We want to sell a wire-laser metal 3D printer to toolrooms, repair shops and university labs. They want solid steel parts but won't have metal powder in the building, so it has to build from ordinary welding wire, inside its own closed cabinet. Count on 80 machines a year. They need a build space of at least 130 x 150 mm and 380 mm high, for parts up to 70 kg, and a part must not drop if the mains fails. Plan for at least 1 kW of installed laser power, and the bead must not depend on which way it is laid. Wire is 0.8 to 1.2 mm on BS300 spools (300 mm across, 100 wide, 50.5 bore). Two full spools ride inside, and changing from one to the other mustn't mean opening the machine.

It has to get through normal doors and stand in a normal room: at most 650 wide, 750 deep and 1,600 high over everything that sticks out, and under 300 kg without wire. Power is a single-phase 230 V, 32 A outlet. The customer's chiller gives 8 l/min at 20 C and 3 bar through 8 mm tube; argon comes at 4 bar through 6 mm tube.

People will stand next to it without goggles, so it must be laser class 1 to IEC 60825-1, and the door must stay locked while the laser can fire. They still want to see the melt pool and the plate during the whole build. The door should open at least 95 degrees. Parts are built under argon, and fume is filtered before any gas leaves. A water leak must not reach the electrics. Whatever the spatter fouls near the pool has to be changeable without realigning the optics.

---

**What the brief fixes**

The heavy case is a steel part on the plate. I design for 80 kg, above the 70 asked, and allow about 27 kg for the stages under it, so the lift carries some 1,050 N. The other hard limits are 650 mm of width, which must hold a chamber, lasers and gas parts side by side, and 1,600 mm of height, which must hold the head, the full stroke and whatever lowers the part.

**Move the part, not the light**

A moving head would spare the drives the weight of the part, but it would drag fibres, water, argon and wire through every layer. It saves no width either: the head is 200 mm across against 174 for the bed, and both need a cross slide longer than their stroke. So the head stands still and the bed moves in X, Y and Z.

For Z, a screw under the bed would need 380 mm of stroke plus 42 for the nut and 25 for a bearing, 447 mm below the slides. A knee that hangs from a rear wall needs only its 115 mm gussets. At the brief's stroke the screw would make the cabinet about 1,700 mm high. The knee wins, and it sinks into a well that reaches down into the base.

**One plate carries both knee and head**

A 20 mm aluminium back plate carries the Z rails on its face and the head on a dowelled cheek and two posts. The distance from nozzle to bed then doesn't run through the sheet-metal cabinet. Shims fill the gap between this plate and the welded frame, so bolting up doesn't bend it.

With Y fully forward the part's centre is 303 mm ahead of the plate. That is 785 N x 0.303 m = 238 N m, or 1.7 kN on each pair of Z blocks 140 mm apart, 0.85 kN a block from the part alone. With the stages counted as far out it is 1.1 kN, and catalogues rate size 15 blocks at some 10 kN static or more, so they carry it easily. All axes share one 16 x 5 ball screw size. The Z servo gives 1.27 N m x 2 pi x 0.9 / 0.005 m = 1,430 N against 1,050. Its brake holds 2.5 N m where the load asks for 1,050 x 0.005 / 2 pi = 0.84.

**Six beams round one wire**

One beam with wire fed from the side is simpler, but the bead changes with direction. I put the wire on the axis and six 200 W beams round it, each tilted 25 degrees. They stand in three pairs: the gaps take the water and argon ports, and each pair shares one copper drawer with its two cover glasses. A drawer comes out without touching a lens barrel. The lenses, f 45 and f 100, enlarge the 0.135 mm fibre core about 2.4 times, to some 0.32 mm before lens errors.

Each module takes 30 V x 14 A = 420 W and gives 200, so six shed 1.3 kW. In half the chiller's flow that warms the water by under 5 K; the losses of the drivers on the same plate come on top, and they and the split of the flow are still to be worked out. They sit on a brazed aluminium cold plate in the left bay.

**Two wires, one nozzle**

A second nozzle would put its wire off the crossing of the beams. Instead two feeders stand one above the other in the head's neck, and a funnel leads either wire into one guide tube. The idle wire waits above. Nozzles are screwed on and bored 0.1 mm over their wire. The head hangs on a load cell that feels the wire strike the work; a stop screw set at 0.1 mm protects the cell if the bed pushes the head upwards.

**Keeping argon, fume and light inside**

The chamber is folded and welded 304, gasketed between the back plate and a 15 mm front plate. Two ducts lead from grilles beside the head to three filters in the rear bay and back, and all gas leaves behind those filters. The window is 300 x 615 mm, from 550 to 1,165 mm above the floor; the pool lies at 1,000 and the plate sinks to about 571. Its laminated glass is rated optical density 6 at 976 nm, with a replaceable polycarbonate pane behind it at pool height. A guard lock and a magnet hold the door.

The door's stop sits close to the pins. 200 N on the handle, 511 mm out, is 102 N m; on two lugs at most 6.5 mm from the pins that makes at least 7.9 kN each. The hinge leaves are therefore milled from aged 17-4PH.

**Water above, electrics below**

Electrics fill the base on a tray. A welded drip pan at 240 mm roofs the rear part of them under the hose joints outside the chamber, with a leak sensor and an overflow. The front part lies mostly under the chamber's well, which has its own sensor. Either one shuts the inlet valve. Cables cross the pan in raised sleeves under sealed entries.

**Making eighty a year**

That number doesn't justify casting or moulding tools. The frame is sawn 30 x 30 x 2.5 steel tube, welded. Covers are laser-cut and bent 2 mm sheet; sides and top are 5052 aluminium, which saves about 18 kg over steel on 1.8 m2. Slides and plates are milled 6061, with datum ridges or dowels where a rail or block must line up. Head body and cone need five-axis milling for the tilted bores. Rails, screws, servos, lasers, lenses, filters, valves and switchgear are bought.

**Order of assembly**

Weld and coat the frame. Fit the side plates with lasers and gas parts, then the back plate on trial shims. Build up Z, Y, X and bed on it. Assemble the head on a bench and bolt it on its dowels. Slide the chamber over from the front, add the front plate, choose the final shims and tighten the back plate. Then come filters, spools, drip pan, electrics tray, fascia, light band, door and panels.

**Check against the brief**

- Build space: met, 150 x 170 x 425 mm.
- 70 kg part, held without power: met by calculation for 80 kg.
- Laser power: met, 1,200 W installed.
- Same bead in every direction: to be tested.
- Wire 0.8 to 1.2 and two BS300 spools: met, with a nozzle for each wire size. Both spools must hold the same size if they are to be exchanged with the door shut. Whether that will do is a question for the buyer.
- Changing wires with the door shut: not met yet, and to be tested. The feeder has to draw some 150 mm of wire back out of the nozzle, and the spools can't wind it up. Before release each hub therefore needs a rewind spring with a slipping clutch, whose drag on the feeder has to be tested too, as has whether the wire's melted end, which can bead, passes back through the nozzle. Still to be worked out are the spring's torque and its room in the hub, where a friction brake now sits.
- Outside size: met, 564 x 649 x 1,418 mm over screw heads, stop button and overflow pipe.
- Mass: 250 to 265 kg by my tally; to be weighed.
- Supply: met. The supplies give 3,720 W at most; with losses the budget is 5 kW, or 22 A of the 32.
- Chiller and argon connections: met, 8 and 6 mm push-in.
- Class 1: to be tested on the finished enclosure. The door lock is in the safety circuit; that it can't be freed while the lasers can fire has to be tested too. The rear hatch has no switch, so the screwed lid of the filter box behind it is part of the laser enclosure. That lid comes off at every change of filters, and with the door lock alone the lasers could then still fire. So the lid carries a tongue that reaches 25 mm into a switch on the back plate, which is in the safety circuit too: taking the lid off draws the tongue out and cuts the lasers.
- View of the plate: met over the full Z stroke.
- View of the pool: met only for eyes up to 26 degrees above it. From higher up the gas ring hides it, and the camera has to show it; the buyer has yet to say if a picture is enough.
- Door: met, 110 degrees.
- Argon and filtered fume: the gas path is closed; tightness and filtering to be tested.
- Leak kept from the electrics: not met yet. The cold plate stands 51 mm further forward than the drip pan, so a leak at its brazed seam there can drip on to the tray. The pan must reach under it, and the leads of the side lights, which now run down just ahead of the pan, must move out of its way; then all is to be tested with water.
- Fouled parts: met. Nozzle, gas ring and glass drawers come off with the optics in place.

Also to change before release:
- The screen's centre is only 180 mm and the stop button 79 mm above the floor, so a standing operator needs the machine on a plinth of about 600 mm. On that it stands some 2,020 mm high, over the 1,600 asked; only without it does the height hold. So the plinth must go, and a smaller screen and shallower buttons must move up into the door. Still to be worked out are a screen and a stop switch that fit the 25 to 31 mm behind the door's skin above the window, where the present ones need 30 and 36, and the way of their cables past the hinges. From close by a standing operator then sees the pool only by the camera. The model still has the screen and stop button low down, and it lacks the rewind springs with their clutches.

Weak spots I accept:
- The chamber holds about 167 litres, so one change of gas takes over 8 minutes at 20 l/min, the most the flow controller passes. With full mixing that still leaves 37% of the air, so a purge takes several.
- The Z rails have wipers but no bellows.
- The knee is a cantilever and the head hangs on a load cell; both give a little under load, and how much is to be measured.
- Changing the Z motor means taking out the right-hand duct first.

design.py (build123d, millimetres) builds the pieces and their assembly, and ends with product, the parts list, where each made piece names the folder of its shop programs. Its other words: bodies: what moves as one, the first standing still; joins: how the copies of a body hold; joints: a tree, each at 0 in the pose drawn; stops: copies that meet at the end of a range; loops: pins that close a linkage; couples: gears, screws, belts and cables; springs: their two ends; cables: drawn only; order: each copy with the way it comes from, and how far; show: about six seconds of the product at work; slings: cloth or cord fast to two bodies; carries: the load of its use; yearly: how many are made in a year; spec: the ratings, loads, sizes and flows of such a product; drives: what moves each axis; tools: tool points with their payload; unit: two parts of one bought reducer or screw. Part 1 of 11:

FILE: design.py
"""Enclosed wire-laser metal 3D printer: a fixed six-beam head over a bed that moves in X, Y and Z."""

import functools
from collections import namedtuple
from itertools import accumulate, cycle, pairwise
from math import atan2, ceil, cos, degrees, radians, sin, tan

from build123d import *


# ================================================================ sizes
# Cabinet
WIDTH, DEPTH, HEIGHT = 560, 600, 1414
SIDE_X, FRONT_Y, REAR_Y = WIDTH / 2, -DEPTH / 2, DEPTH / 2
FOOT_H, FOOT_D, FOOT_X = 20, 50, 220
BASE_TOP, WAIST_H = 370, 27
UPPER_Z = BASE_TOP + WAIST_H
BASE_H, UPPER_H = BASE_TOP - FOOT_H, HEIGHT - UPPER_Z
BASE_MID, UPPER_MID = FOOT_H + BASE_H / 2, UPPER_Z + UPPER_H / 2
SEAM_Y, SEAM_GAP = -240, 0.5
SHEET, BEND_R, PANEL_LIP = 2, 2, 14
PANEL_D = REAR_Y - SEAM_Y - SEAM_GAP
PANEL_Y = REAR_Y - PANEL_D / 2
PANEL_W = WIDTH - 2 * (SHEET + SEAM_GAP)
PANEL_SCREW_Y = [-220 + 170 * i for i in range(4)]
BAND_INSET, BAND_T, BAND_H, SILL_T = 8, 10, 26, 3
BAND_X, BAND_Y = SIDE_X - BAND_INSET - BAND_T, REAR_Y - BAND_INSET - BAND_T
STRIP_L, STRIP_W, STRIP_T, STRIP_GROOVE = 500, 10, 2, (510, 12, 4)
VENT_X, VENT_Y, VENT_SIZE, VENT_SLOT, VENT_PITCH = 179, 110, 108, 4, 8
FAN_SIZE, FAN_T, FAN_HOLES, FAN_BORE = 92, 25, 82.5, 88
HATCH_W, HATCH_H, HATCH_Z, HATCH_GAP = 420, 930, 902, 2  # over spools and filter lid
HATCH_HINGE_X, HATCH_HINGE_PITCH = HATCH_W / 2 + HATCH_GAP / 2, 380
HATCH_LEAF, HATCH_LATCH_X, HATCH_LATCH_D, HATCH_STRIP, HATCH_WING = (24, 50, 3), 25 - HATCH_W / 2, 16, (24, 880, 3), (8, 44, 18)
FIBRE_GUARD_X, FIBRE_GUARD, FIBRE_GUARD_GAP = -227, (18, 126), 2  # its flange and leg, and its gap to the frame

# Welded frame of square tube
TUBE, TUBE_WALL, TUBE_R = 30, 2.5, 4
POST_X = SIDE_X - SHEET - TUBE / 2
BAY_X = POST_X - TUBE / 2
FRONT_POST_Y, REAR_POST_Y = SEAM_Y + TUBE / 2, REAR_Y - SHEET - TUBE / 2
FRAME_Y, SIDE_RAIL_L = (FRONT_POST_Y + REAR_POST_Y) / 2, REAR_POST_Y - FRONT_POST_Y - TUBE
WAIST_BAR_T, WAIST_BAR_H = 12, 35
WAIST_Z = BASE_TOP + WAIST_H / 2
LOW_LEVELS = [FOOT_H + TUBE / 2, WAIST_Z - (WAIST_BAR_H + TUBE) / 2]
LEVEL_PITCH = 327
LEVELS = [WAIST_Z + (WAIST_BAR_H + TUBE) / 2 + LEVEL_PITCH * i for i in range(4)]
FOOT_Y = (FRONT_POST_Y, REAR_POST_Y - TUBE - 2)
LOW_POST_Z, HIGH_POST_Z = sum(LOW_LEVELS) / 2, sum(LEVELS) / 4
BUSH_D, BUSH_THREAD, LIFT_SPAN, PLUG_D = 20, 12, 410, 24

# Door, with four facets that fall towards the window
DOOR_T, DOOR_DISH, CORNER = 43.5, 10, 6
WINDOW_W, WINDOW_H, WINDOW_BOTTOM = 300, 615, 550
WINDOW_Z = WINDOW_BOTTOM + WINDOW_H / 2
LINER_Y = -264
WINDOW_RIM, PANE_LAP, PANE_T = 24, 10, 5
WINDOW_HOLES = (WINDOW_W + 35, WINDOW_H + 35)
SPATTER_PANE, SPATTER_PANE_Z, SPATTER_PANE_HOLES = (346, 200, 3), WINDOW_Z + WINDOW_HOLES[1] / 4, 160
GASKET_T, GASKET_GAP = 1.5, 1.2  # flat gaskets, free and squeezed
PANE_Y = LINER_Y - GASKET_GAP
WINDOW_FRAME_T = PANE_Y - FRONT_Y - DOOR_DISH - SHEET
STILE_T, STILE_W, STILE_X = 10, 25, 261
HINGE_STILE_T = 20
HINGE_STILE_X = (HINGE_STILE_T - STILE_T) / 2 - STILE_X
DOOR_RAIL, DOOR_RAIL_Z = (20, 2, 3), (415, 1358)  # side, wall and corner of the tube
HINGE_X, HINGE_Y, HINGE_R, HINGE_H, HINGE_GAP, HINGE_SPAN = -274, -277, 7, 50, 1, 614
HINGE_Z = [UPPER_MID - HINGE_SPAN / 2, UPPER_MID + HINGE_SPAN / 2]
HINGE_PIN_D, HINGE_PIN_L, HINGE_TAIL, HINGE_FOOT_L, HINGE_FOOT_T = 8, 50, 20, 64, 10
DOOR_OPEN, HINGE_NOTCH = 110, 11
LUG_REACH, LUG_FRONT, LUG_H = 6.5, 17, 10
LUG_CHEEK = [tuple(Vector(-HINGE_R, along).rotate(Axis.Z, DOOR_OPEN))[:2] for along in (LUG_REACH, 2)]
LUG = [(HINGE_R, -LUG_FRONT), (LUG_CHEEK[0][0], -LUG_FRONT), *LUG_CHEEK, (HINGE_R, LUG_CHEEK[1][1])]
HANDLE_X, HANDLE_Z, HANDLE_Y = 237, 657, -312
HANDLE_W, HANDLE_L, HANDLE_T, HANDLE_SPAN, HANDLE_POST_D = 30, 220, 10, 170, 12
SEAL_W, SEAL_T, SEAL_CROWN, SEAL_MARGIN = 9.5, 9.5, 4.5, 14
LOCK_X, LOCK_Z, LOCK_SLOT = 224, 838, (32, 10)
MAGNET_Z, MAGNET, MAGNET_SINK, ARMATURE = 1383, (412, 27, 9), 8, (400, 25, 6)

# Base front, dished round the leaning screen
FASCIA_T, FASCIA_DISH, CREASE_X, CREASE_Z = 58.5, 20, 214, 318
LEAN = degrees(atan2(FASCIA_DISH, CREASE_Z - FOOT_H))
SCREEN_W, SCREEN_H, SCREEN_UP = 416, 248, 160
SCREEN_CASE, SCREEN_BRACKET = (424, 256, 30), (26, 150, 2)
BUTTON_X, STOP_UP, RESET_UP, POWER_UP = 236, 59, 94, 119
STOP_HOLE, BUTTON_HOLE, STOP_STROKE = 22.3, 16.2, 4  # IEC 60947-5-1 mounting holes
TAB, TAB_SCREW_SPAN = (30, 280, 5), 220

# Chamber
FRONT_PLATE_T = 15
FACE_Y = SEAM_Y - FRONT_PLATE_T
HINGE_STAND, HINGE_TOE, HINGE_SOLE = FACE_Y - HINGE_Y, HINGE_STILE_X + HINGE_STILE_T / 2 - HINGE_X, LINER_Y - HINGE_Y
MOUTH_W, MOUTH_H, MOUTH_Z, MOUTH_R = 322, 880, 888, 15
BROW_ROOT, BROW_TIP, BROW_H = 222, 164, 63
CHAMBER_W, CHAMBER_H, CHAMBER_Z = 400, 1060, 810
BACK_Y, BACK_T, BACK_EYES, BACK_EYE_THREAD = 155, 20, 300, (8, 18)
BAY_Y = BACK_Y + BACK_T
SHIM_W, SHIM_T = 25, 2
FLANGE_T, FLANGE_W = 6, 26
BACK_W, BACK_H = CHAMBER_W + 2 * FLANGE_W, CHAMBER_H + 2 * FLANGE_W
WALL_Y0, WALL_Y1 = SEAM_Y + GASKET_GAP + FLANGE_T, BACK_Y - GASKET_GAP - FLANGE_T
WALL_Y, WALL_X = (WALL_Y0 + WALL_Y1) / 2, CHAMBER_W / 2 + SHEET
ROOF_Z, WELL_Z = CHAMBER_Z + CHAMBER_H / 2 + SHEET, CHAMBER_Z - CHAMBER_H / 2
LEAD_HOLE, MAGNET_LEAD = 6, (195, 1375)
GLAND_D, WALL_GLAND_Z, BACK_GLAND_X, BACK_GLAND_Z, GROMMET_D, GROMMET_Y = 25, 1290, 134, 1110, 30, -56
GLAND_CIRCLE, BACK_GLAND_HOLES = 13, (6, 3, 3, 6, 5)
FIBRE_GLAND_H, FIBRE_GLAND_BORE, FIBRE_SEAL_D, FIBRE_SEAL_SQUEEZE, FIBRE_SEAL_SLIT = 10, 18, 20, 0.75, 0.2
WALL_ELBOW, LAMP_LEAD, LEAD_GROMMET_D, BACK_PORT_X = (39, 1120), (-120, 1310), 10, 165

# Hoses and their push-in fittings: tube, and the height of the branch of an elbow
FITTING_SIZES = {"Hose fitting 6": (6, 0), "Hose fitting 8": (8, 0), "Elbow 6": (6, 16), "Medium elbow 6": (6, 27), "Long elbow 6": (6, 36), "Elbow 8": (8, 17.5)}
PORT_D, PORT_PITCH, PORT_DRILL, PORT_DEPTH, PORT_STUD = 9.73, 0.907, 8.8, 8.5, 6  # G1/8
FITTING_H, ELBOW_BRANCH, BULKHEAD_D, BULKHEAD_RISE = 18, 22, 16, 20
CABLE_BEND, HOSE_BEND = 3, 10  # radii, in diameters
FIBRE_R = 60  # some 390 diameters of the glass, which is 0.155 across, and so stands under 93 MPa
FIBRE_D, JUMPER_D, CORE_D, LINE_D, HOSE_RUN = 3, 4, 4, 6, 80
CIRCUIT_D = (7, 5, 5)  # mains leads of the laser supply (2 x 1.5 mm2), the motor supply and the control supply
JUMPER_R, LOOP_R, LEAD_R = HOSE_BEND * JUMPER_D, HOSE_BEND * LINE_D, CABLE_BEND * LINE_D

# Guides and screws: rail 15, square block 15, ball nut 16, BK 12, BF 12, screw end 12
RAIL_W, RAIL_H, RAIL_PITCH, RAIL_GRIP = 15, 15, 60, 9.7
BLOCK_W, BLOCK_L, BLOCK_H, BLOCK_CLEAR, BLOCK_HOLES = 34, 61, 28, 4.3, 26
SCREW_D, LEAD, SCREW_H = 16, 5, 25
JOURNAL_D, JOURNAL_L, STUB_D, STUB_L = 12, 36, 10, 15
NUT_D, NUT_BODY, NUT_FLANGE_D, NUT_FLANGE_T, NUT_FLATS, NUT_CIRCLE = 28, 32, 48, 10, 40, 38
NUT_HOLES = (0, 45, 135, 180, 225, 315)
SUPPORT_W, SUPPORT_H, SUPPORT_EAR, SUPPORT_HOLES, BK_L, BK_ROWS, BF_L = 60, 43, 35, 46, 25, 13, 20
CHANNEL_DEPTH, WEB_T, DATUM_H = 20, 12, 2
SLIDE_T = CHANNEL_DEPTH + WEB_T
HOUSING_W, HOUSING_L, HOUSING_HOLES = 56, 30, (42, 18)
HOUSING_TOP = CHANNEL_DEPTH + BLOCK_H - SCREW_H
BUFFER_D, BUFFER_T, SWITCH, SWITCH_GAP = 26, 6, (28, 10, 10), 1
END_SWITCH_GAP = 2  # beyond the end of the stroke, and more than the buffer gives
MOTOR_FACE, MOUNT_T, MOUNT_HOLES, COUPLING_L = 78, 10, 48, 30
Servo = namedtuple("Servo", "size length circle screw spigot spigot_h shaft shaft_l flange")
SERVO_40 = Servo(40, 76, 46, 4, 30, 2.5, 8, 25, 5)
SERVO_60 = Servo(60, 140, 70, 5, 50, 3, 14, 30, 7)
Z_MOTOR_FACE, Z_MOTOR_SINK, Z_MOTOR_POCKET = 83, 8, (72, 190)
BELT_CENTRES, PULLEY_D, PULLEY_L, BELT_W, BELT_T = 62, 22.4, 16, 9, 1.4
PULLEY_TEETH, TOOTH_GAP, TOOTH_H = 36, 1.2, 0.75  # GT2
BELT_TAKE_UP, WASHER_T, SEALING_WASHER_T, ENCODER_L, SERVO_OUTLET, SERVO_PLUG = 1, 0.8, 1, 22, 64, 7
NIPPLE_D, NIPPLE_L = 4, 3.5
NUT_PORT_ANGLE, GREASE_BLOCK, GREASE_BLOCK_HOLES, GREASE_PIPE_D, Y_GREASE_X, Z_GREASE_UP = 22.5, (28, 14, 10), 18, 3, -125, -5

# Fits
PRESS, SLIP, LEAD_IN, RELIEF = 0.02, 0.05, 0.5, (2, 0.8)
DOWEL_D, DATUM_PROUD, DOWEL_SLOT_L = 5, 3, 7
POINT = 0.5 / tan(radians(70))  # length of a drill's point, in diameters
CORD, GLAND_W, GLAND_DEPTH = 1.5, 2.1, 1.2  # O-rings and their grooves

# Axes
HEAD_Y, FOCUS_Z = -60, 1000
X_TRAVEL, Y_TRAVEL, Z_TRAVEL, Z_DROP = 150, 170, 425, 20
OVERTRAVEL = {"X": 3, "Y": 3, "Z": 4}  # past each end of the build space; Z uses it to touch off and to make up for a skimmed plate
STROKES = {a: (low - OVERTRAVEL[a], low + travel + OVERTRAVEL[a])
           for a, low, travel in (("X", -X_TRAVEL / 2, X_TRAVEL), ("Y", -Y_TRAVEL / 2, Y_TRAVEL), ("Z", Z_DROP - Z_TRAVEL, Z_TRAVEL))}  # from buffer to buffer
BED_MARGIN, BUILD_HOLES = 12, (X_TRAVEL + 10, Y_TRAVEL - 16)  # the screws of the build plate lie beside the build space
BED_W, BED_D, BED_R, BUILD_T, BED_T, LID_T = X_TRAVEL + 2 * BED_MARGIN, Y_TRAVEL, 6, 12, 16, 4
HOSE_GUARD, HOSE_GUARD_Y, HOSE_GUARD_FOOT, HOSE_GUARD_HOLES = (33, 110, 23), -15, 42, 24
BED_PITCH, BED_RUN, BED_PORT_PITCH, WATERWAY_W, BED_WATERWAY, BED_WAY_D = 32, 110, 25, 10, 12, 6
BED_WAY_L = (BED_W - 3 * BED_PITCH) / 2
TABLE_W, TUNNEL_W, TUNNEL_H, WAY_COVER_LEG, COVER_POST_TUBE, COVER_POST_SPAN = 160, 140, 6, 50, (10, 2), 342
BUILD_Z = FOCUS_Z - Z_DROP - BUILD_T
BED_Z = BUILD_Z - BED_T
TABLE_Z = BED_Z - LID_T - TUNNEL_H - WEB_T
SADDLE_Z = TABLE_Z - BLOCK_H - SLIDE_T
KNEE_Z = SADDLE_Z - BLOCK_H - SLIDE_T
WAY_COVER_Z = TABLE_Z + WEB_T + (TUNNEL_H + SHEET) / 2
COVER_POST_L = WAY_COVER_Z - SHEET - SADDLE_Z - SLIDE_T
SADDLE_L, SADDLE_W, SADDLE_CHANNEL, X_RAIL_SPAN, X_SHOULDER, GUARD_H = 386, 136, 66, 100, -38, 54
KNEE_W, KNEE_CHANNEL, KNEE_HOLES, KNEE_NOSE, Y_RAIL_SPAN, Y_SHOULDER = 190, 140, 165, -224, 170, -168
CROSS_RAIL_L, CROSS_BLOCK_SPAN, Y_RAIL_AHEAD = 310, 70, 1
CARRIAGE_H, CARRIAGE_Z, Z_RAIL_SPAN, Z_BLOCK_SPAN = 200, KNEE_Z - 15, 140, 140
CARRIAGE_Y = BACK_Y - BLOCK_H - SLIDE_T
KNEE_L = CARRIAGE_Y - KNEE_NOSE
Z_RAIL_L, Z_RAIL_Z, Z_SHOULDER, Z_STOP_H = 740, 653, 1030, SCREW_H + BUFFER_D / 2
GUSSET_X, GUSSET_H, GUSSET_NOSE, GUSSET_LAND, GUSSET_EYE, GUSSET_EYE_D = 42, 115, 55, 40, (-100, -48), 44
KNEE_COVER_UP, KNEE_COVER_DOWN, KNEE_COVER_LIP, BELT_NOTCH = 56, 59, (120, 30), 36
BELT_GUARD, KNEE_LEAD = (28, 38, 2), (-58, -105)
BELLOWS_L = HEAD_Y - SADDLE_W / 2 - KNEE_NOSE
BELLOWS_Z, BELLOWS_H, BELLOWS_PLEATS, CLOTH_T = KNEE_Z + KNEE_COVER_UP + 1, 15, 14, 0.4
BELLOWS_TOP = BELLOWS_Z + BELLOWS_H
NOSE_PLATE = (KNEE_W, 38, 2)
BELLOWS_STEP = (BELLOWS_Z - 9 - CARRIAGE_Z, HEAD_Y + SADDLE_W / 2 + BELLOWS_L - CARRIAGE_Y)  # its foot and depth in the Z carriage
Z_HOME, Z_HOME_HOLDER_X, Z_HOME_HOLDER_Z = 300, 122, (450, 720, 990)

# Energy chains: fixed links, then rolling ones, of which the first few lie straight; one pin closes each
LINK_PITCH, LINK_H, LINK_WALL, LINK_PLAY, LINK_PIN_D, LINK_BAR, LINK_FOOT = 38, 20, 2.5, 0.2, 6, 16, 6
BEND_LINKS, LINK_STOPS, LINK_HOLES = 5, (-5, 45), 14
CHAIN_SPAN, CHAIN_RISE = LINK_PITCH / sin(radians(90 / BEND_LINKS)), LINK_H / 2 + LINK_FOOT
Chain = namedtuple("Chain", "x width lines fixed rolling straight closing base carried")
CHAINS = {"Z": Chain(-129, 44, 6, 12, 11, 0, 7, "frame", "knee"), "Y": Chain(-171, 34, 4, 1, 7, 1, 4, "knee", "saddle")}
CHAIN_LANES = (6, 6, 6, 3, 3, 6)  # diameters: bed water out and in, X motor, X switch, Y switch, Y motor
Z_CHAIN_ROOT, Y_CHAIN_ROOT = 565, -65
CHAIN_BRACKET_H, CHAIN_BRACKET_LEG, TROUGH_L, TROUGH_Y, TROUGH_TOP = 40, 32, 120, -95, 28
TROUGH_Z = SADDLE_Z - CHAIN_SPAN - 2 * CHAIN_RISE

# Head; heights are above the focus, stations are along a beam from it
HEAD_R, HEAD_TOP, HEAD_SPLIT_Z, HEAD_SPLIT_R = 100, 168, 114, 88
CONE_Z, CONE_R, CONE_BELLY = 28, 32, (65.5, 75)
BEAM_TILT, PAIR_HALF, CROWN_STATION = 25, 22, 168
HEAD_RIM_Z = CROWN_STATION / cos(radians(BEAM_TILT)) - HEAD_R * tan(radians(BEAM_TILT))
CROWN_R = CROWN_STATION / sin(radians(BEAM_TILT)) - HEAD_TOP / tan(radians(BEAM_TILT))
PAIRS = [0, 120, 240]
BEAMS = [pair + side * PAIR_HALF for pair in PAIRS for side in (-1, 1)]
SCALLOP_R = 36
FIBRE_PLATE, FIBRE_PLATE_R, FIBRE_PLATE_T, JACK_GAP, JACK_L = 39, 8, 7, 1, 8
PLATE_STATION = CROWN_STATION - FIBRE_PLATE_T
SEAT_STATION = PLATE_STATION - JACK_GAP
AIM_CIRCLE, AIM_CORNERS, AIM_SPREAD = 40, (45, 135, 225), 9
JACKET_D, JACKET_BORE, JACKET_L, JACKET_PORT_CIRCLE, JACKET_PORTS = 32, 29, 23, 23, (293, 337)
JACKET_SEAL, JACKET_GLAND, JACKET_RELIEF = 26.5, 16, (12.2, 2.6)
BARREL_D, BARREL_END, BARREL_WAIST, BARREL_THREAD, BARREL_CLEAR, BARREL_COLLAR = 24, 96, 20, 12, 16, 6
BARREL_L, BARREL_HOLLOW, BARREL_SHOULDER = 72.5, 56.5, PLATE_STATION - BARREL_END
BEAM_BORES = [(26, 92), (17, 72), (11, 34)]  # diameter, lower station
LENS_D, LENS_T, LENS_STATIONS, LENS_RING_D, LENS_RING_SLOT = 18, 4, (102, 113), 20, (2, 1.5)
LENS_RING_L, LENS_SEAT = LENS_STATIONS[0] - BARREL_END, LENS_STATIONS[1] + LENS_T - BARREL_END
FIBRE_THREAD, FIBRE_THREAD_L, FERRULE_D = 8, 6, 3.2
CASSETTE_Z, CASSETTE_H, CASSETTE_W, CASSETTE_R, CASSETTE_IN, CASSETTE_PLAY = 57, 14, 46, 4.5, 17, 0.1
CASSETTE_KEY_R, CASSETTE_GRIP, PULL_X, PULL_THREAD = 7, 34, 12, (4, 7)
OPTIC_SEAL, OPTIC_CORD, OPTIC_GLAND = 29, 2, 1.55
JACKET_FLOOR = PLATE_STATION - JACKET_L - OPTIC_GLAND
COVER_GLASS_D, COVER_GLASS_T, COVER_GLASS_STATION, GLASS_CLIP_WIRE = 15, 2, 71, 1
GAS_FLATS = 55
TIP_Z, TIP_R, TIP_BORE, GAS_THREAD, GAS_BORE, GAS_SPIGOT, PLENUM_H = 6, 12, 16, 48, 40, 6, 9.5
NOZZLE_D, NOZZLE_TOP, NOZZLE_FLATS, NOZZLE_FLATS_TOP, NOZZLE_LAND, WIRE_D, WIRE_BORE = 9, 33, 7, 20, 10, 1, 1.1
NOZZLE_THROAT, THROAT_ANGLE = 4, 60
GUIDE_D, GUIDE_BORE, GUIDE_Z, GUIDE_THREAD_L, GUIDE_ROOM = 6, 2, 27, 8, 12
FUNNEL_D, FUNNEL_Z, FUNNEL_SPIGOT, FUNNEL_MOUTH, FUNNEL_THROAT, FUNNEL_EXIT = 16, 144, 2, 12, (6, 8), 1.8
FUNNEL_H = HEAD_TOP + FUNNEL_SPIGOT - FUNNEL_Z
ADJUSTER_Z, ADJUSTER_D, ADJUSTER_L = 50, 4, 16
ADJUSTER_SPOT_D, ADJUSTER_SUNK = 10, 25  # the spot face, and how far the screw lies under it
WATER_WAY_R, WATER_GROOVE, WAY_D, HEAD_PORT_Z, HEAD_PORT_SEAT = 29, (6, 8), 4, 130, 18
WATER_SEALS, GAS_SEAL = (45, 68), 13  # bores of the O-rings
HEAD_PORT_R = HEAD_R - SCALLOP_R - 1
CROSS_WAYS = [HEAD_PORT_R, *[HEAD_PORT_R - WATER_WAY_R + WAY_D] * 2]
BRANCH_R, BRANCH_Z = 46, 161
SMALL_PORT, SMALL_PORT_DEPTH, SMALL_FITTING_D, SMALL_FITTING_H, SMALL_FITTING_SEAT = 5, 6, 7.8, 13, 10  # M5 for tube 4
CONE_SCREW_R, CONE_DOWEL_R, NECK_SCREWS = 74, 44, [(x, y) for x in (-14, 14) for y in (-6, 8)]
NECK_R, NECK_H, NECK_BACK, NECK_SPLIT = 35, 98, 20, -12
COLLAR_R, COLLAR_H, COLLAR_WALL, COLLAR_FLOOR = 33, 30, 2, 14
SIGHT_D, SIGHT_T, SIGHT_Y = 26, 2, -30
FEED_POCKET = (-30, 19, 12, 94)  # left, right, bottom, top
FEED_WALL, FEED_Z, WIRE_Y = 8, (198, 241), (-4, 4)
WHEEL_D, WHEEL_T, WHEEL_HUB, WHEEL_GROOVE, GROOVE_ANGLE, FEED_SHAFT_D, FEED_FLAT = 24, 6, 16, 1, 60, 8, 3.5
GEAR_SPIGOT, GEAR_RECESS, GEAR_CIRCLE, FEED_MOTOR_D, GEARBOX_L, FEED_MOTOR_L = 22, 2.5, 28, 36, 36, 84
IDLER_BORE, IDLER_RACE, IDLER_D, IDLER_T = 5, 8.5, 16, 5  # bearing 625
FEED_X, IDLER_X = -WHEEL_D / 2, IDLER_D / 2
OUTLET_D, OUTLET_BORE, OUTLET_GAP, OUTLET_LEAN = 3, 2, 7, (3, -2)
OUTLET_L = [z - OUTLET_GAP - HEAD_TOP - FUNNEL_SPIGOT for z in FEED_Z]
GUIDE_SEAT, INLET_GAP = OUTLET_D + 0.1, 9
INLET_L = [HEAD_TOP + NECK_H + COLLAR_FLOOR - SMALL_PORT - z - INLET_GAP for z in FEED_Z]
RELEASE_D, RELEASE_L, RELEASE_HEAD, RELEASE_AT, RELEASE_GAP = 4, 45, (12, 6), (9, 15), 0.5
LEVER, LEVER_T, LEVER_SLOT, LEVER_PIVOT, LEVER_LIFT = (3, 16, -17, 18), 23.6, (17, 16, 2.5), (12, -13), 5.5
IDLER_SPACERS = [(LEVER_SLOT[1] - IDLER_T) / 2 + y for y in WIRE_Y]
PIVOT_D, PIVOT_L, IDLER_PIN_L = 4, 36, 22
SPRING_X, SPRING_UP, SPRING_D, SPRING_WIRE, SPRING_L, SPRING_FREE, SPRING_COILS, TENSION_SCREW = 5, 13, 6.5, 1.2, 22, 27.5, 12, 8
BRACKET_X, BRACKET_W, BRACKET_H, BRACKET_L, BRACKET_Z, NECK_SCREW_Z = 23, 24, 82, 32, 223, 217
CELL_L, CELL_H, CELL_Z, CELL_WINDOW, CELL_HOLES = 75, 44, 239, (26, 20), 28  # the rear optics are drawn out under the cell
ARM_L, ARM_H, ARM_NOSE, ARM_LAND, ARM_R, ARM_HOLES, ARM_SCREW, OVERLOAD_GAP = 90, 56, 18, 24, 10, 28, (8, 20), 0.1
BRACKET_TOP = FOCUS_Z + BRACKET_Z + BRACKET_H / 2
HEAD_PLATE_Y, HEAD_PLATE, HEAD_PLATE_Z = HEAD_Y + NECK_BACK + BRACKET_L + CELL_L, (394, 310, 15), 1181
CHEEK_X, CHEEK_T, CHEEK_SCREWS, CHEEK_DOWELS, HEAD_POST_D, HEAD_PLATE_HOLE, HOSE_HOLE = 55, 20, 274, (220, 180), 20, 26, 10
KEY_WINDOW, KEY_WINDOW_AT, KEY_COVER, KEY_COVER_HOLES = (68, 40), (70, 1080), (92, 48, 2), 80  # in front of the Z coupling
CHEEK_D = BACK_Y - HEAD_PLATE_Y - HEAD_PLATE[2]
GRILLE_X, GRILLE_Z, GRILLE, GRILLE_HOLES, GRILLE_SLOTS_UP = 136, 1235, (112, 202, 2), (80, 191), 22
FUME_DUCT, FUME_DUCT_PLAY, DUCT_GASKET_W = (100, 180, 2, 6), 0.5, 8  # sides, wall and corner of the tube
GRILLE_MOUTH = (*(side + 2 * FUME_DUCT_PLAY for side in FUME_DUCT[:2]), FUME_DUCT[3] + FUME_DUCT_PLAY)
CAMERA_X, CAMERA_Z, CAMERA_FOOT, CAMERA_ARM, CAMERA_H = -150, 1062, 40, 72, 44
CAMERA_PAN, CAMERA_DIP = 46, 22
LAMP_HOUSING, LAMP_Z, LAMP_WELL, LAMP_FLOOR = (140, 28, 16), 1290, (94, 16, 4.5), 5
LAMP, LAMP_GLASS, LAMP_GLASS_R, LAMP_GLAND_X, LAMP_GLAND_D = (84, 12, 7), (100, 22, 2), 5, 36, 6

# Rear bay, side bays and base
SPOOL_Z, SPOOL_D, SPOOL_W, SPOOL_BORE, SPOOL_OFF = (590, 900), 300, 100, 50.5, 10  # BS300
LINER_D, LINER_GUIDE_X, LINER_GUIDE_UP, LINER_GUIDE = 4, 156, 100, (24, 34, 70)
LINER_R, LINER_SIDE, LINER_TOP = 100, (212, 255), 1394
FILTER_Z, FILTER_BOX, FILTER_LIP, FILTER_PORT_X, FILTER_PORT_D = 1240, (400, 180, 90), 15, 140, 80
FILTER_START, FILTER_STAGES, FILTER_STOP, FILTER_RIM, PLEAT = -80, (20, 60, 50), (16, 160, 4), 8, 8
FILTER_FOAM_T, FILTER_FOAM_GAP, FILTER_PAD_GAP = 6, 4, 4.5  # the foam: free, squeezed round the filters, and squeezed on their stops
FILTER_PAD_H = FILTER_STOP[0] - FILTER_FOAM_T
FILTER_W, FILTER_H = FILTER_BOX[1] - 2 * (SHEET + FILTER_FOAM_GAP), FILTER_BOX[2] - SHEET - FILTER_FOAM_GAP
FILTER_LID_T, LID_FOAM_T, LID_FOAM_GAP, SAMPLE_PORT = 3, 4, 2.8, (180, 29)
LID_TONGUE, LID_TONGUE_HOLES, LID_TONGUE_UP = (14, 3, 38), 20, FILTER_BOX[1] / 2 + FILTER_LIP + 5  # its blade passes over the edge of the lid
SIDE_PLATE_W, SIDE_PLATE_H, SIDE_PLATE_HOLES = 280, 2 * LEVEL_PITCH + TUBE, 250
COLD_T, COLD_WATERWAY, COLD_WAY_D, COLD_RUN, COLD_PITCH, PLATE_T = 16, 11, 5, 600, 132, 3
COLD_WAY_W, COLD_PASSES, COLD_PASS_PITCH, COLD_PASS_L = 8, 4, 12, 100
LASER, LASER_EARS, LASER_ROW, DRIVER, DRIVER_EARS = (110, 50, 20), (80, 60), 90, (110, 56, 24), (80, 66)
LASER_BOOT, LASER_PLUG = 18, (-15, 8)
RUNNER_W, RUNNER_H, RUNNER_L = 16, 10, FOOT_Y[1] - FOOT_Y[0] + TUBE
TRAY_Z, TRAY_W, TRAY_D, TRAY_HOLES, TRAY_FLANGE = FOOT_H + TUBE + RUNNER_H, 494, 534, 476, 20
TRAY_GRIP, TRAY_GRIP_Y = (100, 20), 278
PAN, PAN_Z, PAN_BRACKET, PAN_BRACKET_Z, PAN_SCREW_X = (494, 356, 36), 240, (125, 30, 48), 276, (135, 165)
PAN_Y = REAR_Y - 2 * SHEET - PAN[1] / 2
PAN_BACK_H, BULKHEAD_Y, BULKHEAD_WINDOW = 94, PAN_Y + PAN[1] / 2 - SHEET, 28
PAN_SLEEVE, PAN_SLEEVE_Y, OVERFLOW, OVERFLOW_X, OVERFLOW_UP = (50, 2, 48), 225, (25, 1.5, 30), -228, 20  # tubes: diameter, wall, length
ENTRY_CAP, ENTRY_PLUG, ENTRY_SQUEEZE = 3, 8, 0.4
# Ways through a sleeve, outward and rearward of its axis: two rows under the riser duct and one behind them; and the lines that take them, left and right.
SLEEVE_WAYS = [[(pitch * (i - 1.5), y) for i in range(4)] for pitch, y in ((8, -5), (8, 4), (6, 13))]
SLEEVE_LINES = {"Left": ((3, 6, 5, 3), (3, 6, 0, 3), (4, 4, 4, 0)), "Right": ((5, 5, 3, 3), (0, 6, 3, 3), (4, 3, 4, 4))}
LEAK_SENSOR, LEAK_SENSOR_AT, WELL_SENSOR_AT, WELL_LEAD_Z = (24, 14), (130, 200), (160, 100), 322
DRAIN_AT, DRAIN_SOCKET, DRAIN_THREAD, DRAIN_HEAD = (140, 20), (24, 14), (12, 1.5), (17, 4)
WATER_COIL, WATER_COIL_UP = (24, 30), 30
DIN_L, DIN_Y, DIN_W, DIN_H = 486, 200, 35, 7.5  # EN 60715 top-hat rail
DUCT_Y, DUCT_W, DUCT_WALL, DUCT_PITCH, DUCT_SLOT, DUCT_BARB = 105, 40, 2, 14, 8, 0.6
DUCTS = {"Wiring duct": (470, 80, 340), "Riser duct": (540, 60, 540)}  # length, height, length of the cover
RISER_X, RISER_Z, BUNDLE_Z = 200, 770, 228
HOLDER_Y, HOLDER_WAYS, HOLDER_PITCH, HOLDER_RISE, HOLDER_HOLES, SADDLE_HOLDER_X = (-174, 236), 4, 7.5, 7, 41, -166
MANIFOLD, MANIFOLD_X, GALLERIES, GALLERY_D, BRANCH_D = (100, 32, 52), 120, (20, 40), 8, 6
MANIFOLD_MAINS, MANIFOLD_BRANCHES = (-30, 30), (-10, 30)
VALVE_PLUG = (38, 18)
TERMINAL_PITCH, TERMINAL_LEDGE, TERMINAL_Z, TIER = 9, 16, 18, 8
BOARD, BOARD_HOLES, BOARD_AT, STANDOFF_H, PLUG_PITCH, PLUG_COLUMNS = (130, 120, 1.6), (120, 55), (DUCT_PITCH, 10), 8, DUCT_PITCH, 9
PLUG_ROWS = {45: ("X home", "Y home", "Left fan", "Base fan", "Rear light", "Fume blower", "Right fan", "Z home", "Supply"),
             20: ("Left light", "Front light", "Right light", "Oxygen meter", "Flow controller", "Gas valve", "Flow switch", "Door magnet", "Chamber lamp"),
             -20: ("Guard lock", "Water valve"),
             -45: ("Laser drivers", "X drive", "Y drive", "Z drive", "Feed drive 1", "Feed drive 2", "Safety relay", "Computer", "Load cell")}
PLUGS = {name: (PLUG_PITCH * (i - PLUG_COLUMNS // 2), y) for y, row in PLUG_ROWS.items() for i, name in enumerate(row)}
BUS_BAR, BUS_BAR_HOLES = (14, 280, 20), 230
CUT_OUT_D, CUT_OUT_H, CUT_OUT_HOLES, CUT_OUT_FLANGE, CUT_OUT_UP = 16, 12, 24, 1, 33  # its screws lie in the land between the two halves of the waterway
EARTH_X, EARTH_Z, EARTH_LUG_D, EARTH_LUG_T, EARTH_LUG_L, EARTH_WIRE_D, STRAP_X, STRAP_L, STRAP_BOW = -160, 315, 9, 0.8, 16, 4, -248, 220, 50
EARTH_TAB, EARTH_TAB_RISE, BOND_Y, BOND_Z, BOND_X, BOND_GAP, BOND_SLACK = (24, 6.3, 0.8), 3, 230, (290, 1330), -100, 28, 100
STANDOFF_D, VENT_VALVE_BORE = 4.2, 16
BASE_VENT_Z, BASE_VENT_PITCH, BASE_VENTS = 100, 90, 5
# Mains, data and air enter by the rear panel below the drip pan, water and argon by the rear wall of the pan.
SERVICE_Z, BASE_FAN_Z, WATER_Z, MAINS_INLET_L, PANEL_EARTH = 215, 190, (319, 289), 16, (-200, 150)
ISOLATOR_X, MAINS_X, SOCKET_X, WATER_X, ARGON_X = -190, -120, (182, 220), -90, 120

# Screws: head diameter and height, key, clearance hole, pitch
CAP, BUTTON, SUNK, STUD = "ISO4762", "ISO7380", "ISO10642", "STUD"
HEADS = {CAP: {3: (5.5, 3), 4: (7, 4), 5: (8.5, 5), 6: (10, 6), 8: (13, 8)},
         BUTTON: {3: (5.7, 1.65), 4: (7.6, 2.2), 5: (9.5, 2.75)},
         SUNK: {4: (8.96, 2.48), 5: (11.2, 3.1), 6: (13.44, 3.72)}}
SCREW_WORDS = {CAP: "Cap screw", BUTTON: "Button screw", SUNK: "Countersunk screw"}
KEYS = {3: 2, 4: 2.5, 5: 3, 6: 4, 8: 6}
CLEARANCE = {3: 3.4, 4: 4.5, 5: 5.5, 6: 6.6, 8: 9}
COUNTERBORE = {3: 6.5, 4: 8, 5: 10, 6: 11, 8: 15}
PITCH = {3: 0.5, 4: 0.7, 5: 0.8, 6: 1, 8: 1.25, 12: 1.75}
# Rivet nuts, flush in tube and sheet: diameter and length of thread; the stud for earth lugs and outer sheets
RIVET_NUTS, RIVET_BULGE = {4: (6, 5), 5: (7, 6.5), 6: (9, 7.5)}, (1, 1.5)
STUD_D, STUD_L = 4, 8

# ================================================================ places
LEFT, RIGHT, FRONT, REAR, DOWN, UP = (-1, 0, 0), (1, 0, 0), (0, -1, 0), (0, 1, 0), (0, 0, -1), (0, 0, 1)
SIDES, HANDS = (-1, 1), ("Left", "Right")


def on(x, y, z, way=UP, across=None):
    """A place whose z points along way; on an upright face its y points up."""
    return Plane((x, y, z), across or {LEFT: FRONT, RIGHT: REAR, REAR: LEFT}.get(way, RIGHT), way).location


def grid(place, dx, dy, nx=2, ny=2):
    return [place * Pos((i - (nx - 1) / 2) * dx, (j - (ny - 1) / 2) * dy) for i in range(nx) for j in range(ny)]


def border(place, w, h, nx, ny):
    """Evenly spaced places round a rectangle."""
    return [place * Pos(w * (i / (nx - 1) - 0.5), h * (j / (ny - 1) - 0.5)) for i in range(nx) for j in range(ny) if i in (0, nx - 1) or j in (0, ny - 1)]


def ring(place, d, angles=(45, 135, 225, 315)):
    return [place * Rot(Z=a) * Pos(d / 2, 0) for a in angles]


def both_sides(y, z, turn=Rot()):
    """A frame member on the left, and the same one turned over on the right."""
    return [Pos(-POST_X, y, z) * turn, Pos(POST_X, y, z) * Rot(Y=180) * turn]


def link_turns(a, travel=0):
    """The angle at each pin of a chain. Its bend rolls at half the speed of its axis, and each pin eases into it over two links."""
    def eased(links):
        share = max(-1, min(1, links))
        return 0.5 + share - share * abs(share) / 2

    start = CHAINS[a].straight - travel / (2 * LINK_PITCH)
    return [180 / BEND_LINKS * (eased(start + BEND_LINKS - pin) - eased(start - pin)) for pin in range(CHAINS[a].rolling + 1)]


FLIP, ALONG_Y, ALONG_X, ACROSS = Rot(X=180), Rot(X=-90), Rot(Y=90), Rot(Z=90)
DOOR = on(0, FRONT_Y, UPPER_MID, FRONT)
FASCIA = on(0, FRONT_Y, BASE_MID, FRONT)
CONSOLE = on(0, FRONT_Y, FOOT_H, FRONT) * Rot(X=-LEAN)
SCREEN = CONSOLE * Pos(0, SCREEN_UP, -SHEET)
HATCH = on(0, REAR_Y - SHEET, HATCH_Z, REAR)
HEAD = Pos(0, HEAD_Y, FOCUS_Z)
TRAY = Pos(0, 0, TRAY_Z + SHEET)
COLD = on(-BAY_X, FRAME_Y, LEVELS[1], LEFT)
GAS = on(BAY_X, FRAME_Y, LEVELS[1], RIGHT)
WAIST = on(0, BAND_Y - WAIST_BAR_T, WAIST_Z, FRONT)
FILTER = on(0, BAY_Y + GASKET_GAP, FILTER_Z, REAR)
FILTER_SEAT = FILTER * Pos(-FILTER_START - sum(FILTER_STAGES) / 2, 0, SHEET)
FEEDERS = [HEAD * on(0, 0, z, FRONT) for z in FEED_Z]
BEAM_AXES = [Rot(Z=a) * Rot(X=BEAM_TILT) for a in BEAMS]
EYE_SEATS = grid(on(0, BACK_H / 2, BACK_T / 2, REAR), BACK_EYES, 0, 2, 1)
NUT_PORT = Rot(Z=NUT_PORT_ANGLE) * on(NUT_FLANGE_D / 2 - 0.1, 0, NUT_FLANGE_T / 2, RIGHT)
PULL_HOLE = on(PULL_X, -CASSETTE_GRIP, CASSETTE_H / 2, FRONT)

# Each screw's place is the shoulder at its fixed bearing: z along the screw, y away from its bed.
SCREW_AT = {"X": on(X_SHOULDER, HEAD_Y, SADDLE_Z + WEB_T + SCREW_H, RIGHT),
            "Y": on(0, Y_SHOULDER, KNEE_Z + WEB_T + SCREW_H, REAR),
            "Z": on(0, BACK_Y - SCREW_H, Z_SHOULDER, DOWN)}
NUT_SEAT = {**{a: BUFFER_T + NUT_BODY - STROKES[a][0] for a in "XY"}, "Z": Z_SHOULDER - CARRIAGE_Z + HOUSING_L / 2}
SCREW_L = {a: NUT_SEAT[a] + NUT_FLANGE_T + run + BUFFER_T for a, run in zip("XYZ", (STROKES["X"][1], STROKES["Y"][1], -STROKES["Z"][0]))}
NEAR_STOP = {"X": 0, "Y": 0, "Z": NUT_SEAT["Z"] - NUT_BODY - STROKES["Z"][1] - BUFFER_T}
PULLEY_AT = -JOURNAL_L - PULLEY_L
MOTOR_AT = {"X": SCREW_AT["X"] * Pos(Z=-MOTOR_FACE),
            "Y": SCREW_AT["Y"] * Pos(0, -BELT_CENTRES, -BK_L) * FLIP,
            "Z": SCREW_AT["Z"] * Pos(Z=-Z_MOTOR_FACE)}
RAIL_AT = {"X": [on(0, HEAD_Y + s * X_RAIL_SPAN / 2, SADDLE_Z + SLIDE_T) for s in SIDES],
           "Y": [on(s * Y_RAIL_SPAN / 2, HEAD_Y - Y_RAIL_AHEAD, KNEE_Z + SLIDE_T, UP, REAR) for s in SIDES],
           "Z": [on(s * Z_RAIL_SPAN / 2, BACK_Y, Z_RAIL_Z, FRONT, UP) for s in SIDES]}
BLOCK_AT = {a: [p for rail in RAIL_AT[a] for p in ring(rail * Pos(shift, 0), span, (180, 0))]
            for a, shift, span in (("X", 0, CROSS_BLOCK_SPAN), ("Y", Y_RAIL_AHEAD, CROSS_BLOCK_SPAN), ("Z", CARRIAGE_Z - Z_RAIL_Z, Z_BLOCK_SPAN))}
# The home switch of X senses a block before its end; those of Y and Z sense what passes their side. Z homes at the bottom, away from the head.
SWITCH_AT = {"X": on(STROKES["X"][0] - (CROSS_BLOCK_SPAN + BLOCK_L + SWITCH[0]) / 2 - END_SWITCH_GAP, HEAD_Y - (SADDLE_W - SWITCH[1]) / 2, SADDLE_Z + SLIDE_T),
             "Y": on(-(HOUSING_W + SWITCH[1]) / 2 - SWITCH_GAP, HEAD_Y - Y_TRAVEL / 2, KNEE_Z + WEB_T, UP, REAR),
             "Z": on((Z_RAIL_SPAN + BLOCK_W + SWITCH[1]) / 2 + SWITCH_GAP, BACK_Y, Z_HOME, FRONT, UP)}
SWITCHES = {"X": "End home switch-1", "Y": "Side home switch-1", "Z": "Side home switch-2"}
CAMERA_ROOT = Pos(CAMERA_X, HEAD_PLATE_Y, CAMERA_Z)
CAMERA = CAMERA_ROOT * Rot(Z=-CAMERA_PAN) * on(CAMERA_ARM - 20, 0, 0, REAR, RIGHT) * Rot(Z=CAMERA_DIP)
# A link's place is its first pin: y along the chain, z toward the inside of the bend.
CHAIN_ROOTS = {"Z": on(CHAINS["Z"].x, BACK_Y - CHAIN_RISE, Z_CHAIN_ROOT, FRONT, LEFT), "Y": on(CHAINS["Y"].x, Y_CHAIN_ROOT, TROUGH_Z + CHAIN_RISE, UP, LEFT)}
LINKS = {a: list(accumulate(link_turns(a), lambda link, turn: link * Pos(Y=LINK_PITCH) * Rot(X=turn), initial=root * Pos(Y=-LINK_PITCH))) for a, root in CHAIN_ROOTS.items()}
LINK_SOLE = Pos(0, LINK_PITCH / 2, -CHAIN_RISE)

# Bought units with a screwed foot: the plate that carries them, width, depth, height, places.
UNITS = {"Laser supply": ("Electrics tray", 178, 270, 64, [TRAY * Pos(-148, -64)]),
         "Servo drive": ("Electrics tray", 40, 130, 150, grid(TRAY * Pos(25, -129), 50, 0, 3, 1)),
         "Stepper drive": ("Electrics tray", 34, 110, 76, grid(TRAY * Pos(160, -155), 46, 0, 2, 1)),
         "Computer": ("Electrics tray", 140, 110, 50, [TRAY * Pos(166, -18)]),
         "Brake resistor": ("Electrics tray", 20, 80, 26, [TRAY * Pos(108, -160)]),
         "Line filter": ("Rear base panel", 36, 90, 45, [on(MAINS_X, REAR_Y - SHEET, 160, FRONT) * ACROSS]),
         "Flow switch": ("Rear waist bar", 30, 60, 2 * GALLERIES[0], [WAIST * Pos(-75, 0) * ACROSS]),
         "Head flow switch": ("Back plate", 30, 60, 2 * GALLERIES[0], [on(-60, BAY_Y, 288, REAR) * ACROSS]),
         "Lid switch": ("Back plate", 30, 30, 84, [on(0, BAY_Y, FILTER_Z + LID_TONGUE_UP, REAR) * ACROSS]),
         "Gas regulator": ("Gas plate", 36, 40, 28, [GAS * Pos(60, -210) * ACROSS]),
         "Gas valve": ("Gas plate", 26, 40, 28, [GAS * Pos(-50, -210) * ACROSS]),
         "Flow controller": ("Gas plate", 28, 90, 28, [GAS * Pos(0, 80) * ACROSS]),
         "Oxygen meter": ("Gas plate", 60, 70, 28, [GAS * Pos(-45, 240) * ACROSS]),
         "Relief valve": ("Gas plate", 30, 36, 28, [GAS * Pos(80, 240) * ACROSS])}
# Devices on the top-hat rail: width, depth, height, places along it.
DEVICES = {"Terminal block": (72, 50, 50, [-196]), "Breaker": (36, 85, 68, [-141, -104, -67]), "Contactor": (45, 78, 85, [-25, 21]),
           "Safety relay": (22.5, 100, 112, [55.5]), "Control supply": (60, 125, 114, [105]), "Motor supply": (85, 125, 128, [185.5]),
           "End clamp": (8, 50, 36, [-236, 71, 139, 232])}
# Ports, in the coordinates of their piece: (fitting, mouth); the branch of an elbow lies along x. The manifold's return gallery comes first, then its feed gallery.
PORTS = {name: [(f"Hose fitting {tube}", on(0, s * UNITS[name][2] / 2, UNITS[name][3] / 2, (0, s, 0))) for s, tube in zip(SIDES[-len(tubes):], tubes)] for name, tubes in
         {"Flow switch": (8, 8), "Head flow switch": (6, 6), "Gas regulator": (6, 6), "Gas valve": (6, 6), "Flow controller": (6, 6), "Oxygen meter": (6, 6), "Relief valve": (6,)}.items()}
PORTS |= {"Water manifold": [port for z, main, branch, s in zip(GALLERIES, MANIFOLD_MAINS, MANIFOLD_BRANCHES, SIDES) for port in
                             (("Hose fitting 8", on(-MANIFOLD[0] / 2, 0, z, LEFT)), ("Elbow 8", on(main, -MANIFOLD[1] / 2, z, FRONT, LEFT)),
                              ("Hose fitting 6", on(branch, s * MANIFOLD[1] / 2, z, (0, s, 0))))],
          "Cold plate": [(name, on(s * COLD_PITCH / 2, -SIDE_PLATE_H / 2, COLD_T / 2, FRONT, LEFT)) for s, name in zip(SIDES, ("Elbow 8", "Hose fitting 8"))],
          "Back plate": [(name, on(s * BACK_PORT_X, FOCUS_Z + HEAD_PORT_Z - CHAMBER_Z, z, way, FRONT))
                         for s, inner in zip(SIDES, ("Elbow 6", "Hose fitting 6")) for name, z, way in (("Long elbow 6", 0, DOWN), (inner, BACK_T, UP))],
          "Head body": [("Hose fitting 6" if a else "Long elbow 6", Rot(Z=a) * on(0, HEAD_PORT_R, HEAD_PORT_Z, REAR, RIGHT)) for a in PAIRS],
          "Bed": [(name, on(-BED_W / 2, y - BED_RUN / 2, BED_T / 2, LEFT, REAR)) for name, y in (("Medium elbow 6", 0), ("Elbow 6", BED_PORT_PITCH))]}

AT = {
    # frame
    "Lower front post": both_sides(FRONT_POST_Y, LOW_POST_Z), "Lower rear post": both_sides(REAR_POST_Y, LOW_POST_Z),
    "Upper front post": both_sides(FRONT_POST_Y, HIGH_POST_Z), "Upper rear post": both_sides(REAR_POST_Y, HIGH_POST_Z),
    "Side rail": [p for z in LOW_LEVELS for p in both_sides(FRAME_Y, z, ALONG_Y)],
    "Sill rail": both_sides(FRAME_Y, LEVELS[0], ALONG_Y),
    "Plate rail": [p for z in LEVELS[1:3] for p in both_sides(FRAME_Y, z, ALONG_Y)],
    "Top rail": both_sides(FRAME_Y, LEVELS[3], ALONG_Y),
    "Foot rail": [Pos(0, y, LOW_LEVELS[0]) * ALONG_X for y in FOOT_Y],
    "Cross rail": [Pos(0, y, z) * ALONG_X for y, z in ((REAR_POST_Y, LOW_LEVELS[1]), (REAR_POST_Y, LEVELS[0]), (REAR_POST_Y, LEVELS[3]), (FRONT_POST_Y, LEVELS[3]))],
    "Back rail": [Pos(0, BAY_Y + SHIM_T + TUBE / 2, z) * ALONG_X for z in (LOW_LEVELS[1], LEVELS[2])],
    "Side waist bar": [Pos(s * (BAND_X - WAIST_BAR_T / 2), (SEAM_Y + BAND_Y) / 2, WAIST_Z) * Rot(Z=90) for s in SIDES],
    "Rear waist bar": [Pos(0, BAND_Y - WAIST_BAR_T / 2, WAIST_Z)],
    "Foot bush": [Pos(s * FOOT_X, y, FOOT_H) for y in FOOT_Y for s in SIDES],
    "Lifting bush": grid(Pos(0, FRAME_Y, LEVELS[3] - TUBE / 2), 2 * POST_X, LIFT_SPAN),
    "Tray runner": ring(Pos(0, sum(FOOT_Y) / 2, TRAY_Z - RUNNER_H), 2 * BAY_X - RUNNER_W, (180, 0)),

    # panels
    "Left upper panel": [Pos(-SIDE_X, PANEL_Y, UPPER_Z)], "Right upper panel": [Pos(SIDE_X, PANEL_Y, UPPER_Z) * Rot(Z=180)],
    "Left base panel": [Pos(-SIDE_X, PANEL_Y, BASE_TOP) * FLIP], "Right base panel": [Pos(SIDE_X, PANEL_Y, BASE_TOP) * Rot(Y=180)],
    "Rear upper panel": [Pos(0, REAR_Y, UPPER_Z)], "Rear base panel": [Pos(0, REAR_Y, BASE_TOP)],
    "Top panel": [Pos(0, FRAME_Y, HEIGHT - SHEET)],
    "Vent grille": [Pos(s * VENT_X, VENT_Y, HEIGHT) for s in SIDES],
    "Cabinet fan": [*(on(s * VENT_X, VENT_Y, HEIGHT - SHEET, DOWN) for s in SIDES), on(0, REAR_Y - SHEET, BASE_FAN_Z, FRONT)],
    "Lifting plug": grid(Pos(0, FRAME_Y, HEIGHT), 2 * POST_X, LIFT_SPAN),
    "Hatch": [HATCH], "Hatch strip": [on(-HATCH_HINGE_X, REAR_Y - SHEET, HATCH_Z, FRONT)],
    "Fibre guard": [Pos(FIBRE_GUARD_X, REAR_Y - SHEET, HIGH_POST_Z)],
    "Hatch hinge leaf": grid(on(HATCH_HINGE_X, REAR_Y, HATCH_Z, REAR), 0, HATCH_HINGE_PITCH, 1, 3),
    "Hatch latch": [on(HATCH_LATCH_X, REAR_Y, HATCH_Z, REAR)],
    "Side light band": [on(s * BAND_X, 0, WAIST_Z, (s, 0, 0)) for s in SIDES],
    "End light band": [on(0, s * BAND_Y, WAIST_Z, (0, s, 0)) for s in SIDES],
    "Sill": [Pos(0, (SEAM_Y - BAND_Y) / 2, WAIST_Z + BAND_H / 2 - SILL_T)],
    # base front
    "Fascia": [FASCIA], "Left fascia cheek": [FASCIA], "Right fascia cheek": [FASCIA],
    "Fascia tab": [on(s * POST_X, SEAM_Y, LOW_POST_Z, FRONT) for s in SIDES],
    "Touchscreen": [SCREEN],
    "Screen bracket": [SCREEN * Pos(s * SCREEN_CASE[0] / 2, 30, -SCREEN_BRACKET[0] / 2) * Rot(Y=s * 90) for s in SIDES],
    "Stop switch": [CONSOLE * Pos(BUTTON_X, STOP_UP)],
    "Reset button": [CONSOLE * Pos(BUTTON_X, RESET_UP)], "Power button": [CONSOLE * Pos(BUTTON_X, POWER_UP)],
    # door
    "Left door facet": [DOOR], "Right door facet": [DOOR], "Top door facet": [DOOR], "Bottom door facet": [DOOR],
    "Hinge stile": [Pos(HINGE_STILE_X, LINER_Y - STILE_W / 2, UPPER_MID)], "Lock stile": [Pos(STILE_X, LINER_Y - STILE_W / 2, UPPER_MID)],
    "Door rail": [on((HINGE_STILE_T - STILE_T) / 2, LINER_Y - DOOR_RAIL[0] / 2, z, RIGHT) for z in DOOR_RAIL_Z],
    "Door liner": [on(0, LINER_Y + SHEET, UPPER_MID, FRONT)],
    "Window frame": [on(0, PANE_Y, WINDOW_Z, FRONT)], "Window pane": [on(0, PANE_Y, WINDOW_Z, FRONT)],
    "Window seal": [on(0, LINER_Y, WINDOW_Z, FRONT)], "Window gasket": [on(0, PANE_Y - PANE_T, WINDOW_Z, FRONT)],
    "Door seal": [on(0, LINER_Y + SHEET, MOUTH_Z, REAR)], "Spatter pane": [on(0, LINER_Y + SHEET, SPATTER_PANE_Z, REAR)],
    "Handle": [on(HANDLE_X, HANDLE_Y, HANDLE_Z, FRONT)],
    "Handle post": grid(on(HANDLE_X, HANDLE_Y, HANDLE_Z, REAR), 0, HANDLE_SPAN, 1, 2),
    "Frame hinge leaf": [Pos(HINGE_X, HINGE_Y, z - HINGE_GAP / 2 - HINGE_H) for z in HINGE_Z],
    "Door hinge leaf": [Pos(HINGE_X, HINGE_Y, z + HINGE_GAP / 2) for z in HINGE_Z],
    "Hinge pin": [Pos(HINGE_X, HINGE_Y, z - HINGE_PIN_L / 2) for z in HINGE_Z],
    "Hinge washer": [Pos(HINGE_X, HINGE_Y, z - HINGE_GAP / 2) for z in HINGE_Z],
    "Lock tongue": [on(LOCK_X, LINER_Y + SHEET, LOCK_Z, REAR)], "Guard lock": [on(LOCK_X, SEAM_Y, LOCK_Z, REAR)],
    "Armature": [on(0, LINER_Y + SHEET, MAGNET_Z, REAR)], "Door magnet": [on(0, FACE_Y + MAGNET_SINK, MAGNET_Z, FRONT)],
    # chamber
    "Front plate": [on(0, SEAM_Y, UPPER_MID, FRONT)],
    "Front gasket": [on(0, SEAM_Y + GASKET_GAP, MOUTH_Z, FRONT)], "Front flange": [on(0, WALL_Y0, CHAMBER_Z, FRONT)],
    "Left chamber wall": [Pos(0, WALL_Y, CHAMBER_Z)], "Right chamber wall": [Pos(0, WALL_Y, CHAMBER_Z)],
    "Rear flange": [on(0, BACK_Y - GASKET_GAP, CHAMBER_Z, FRONT)], "Rear gasket": [on(0, BACK_Y, CHAMBER_Z, FRONT)],
    "Back plate": [on(0, BAY_Y, CHAMBER_Z, FRONT)],
    "Fibre gland": [on(-WALL_X, HEAD_Y, WALL_GLAND_Z, LEFT)],
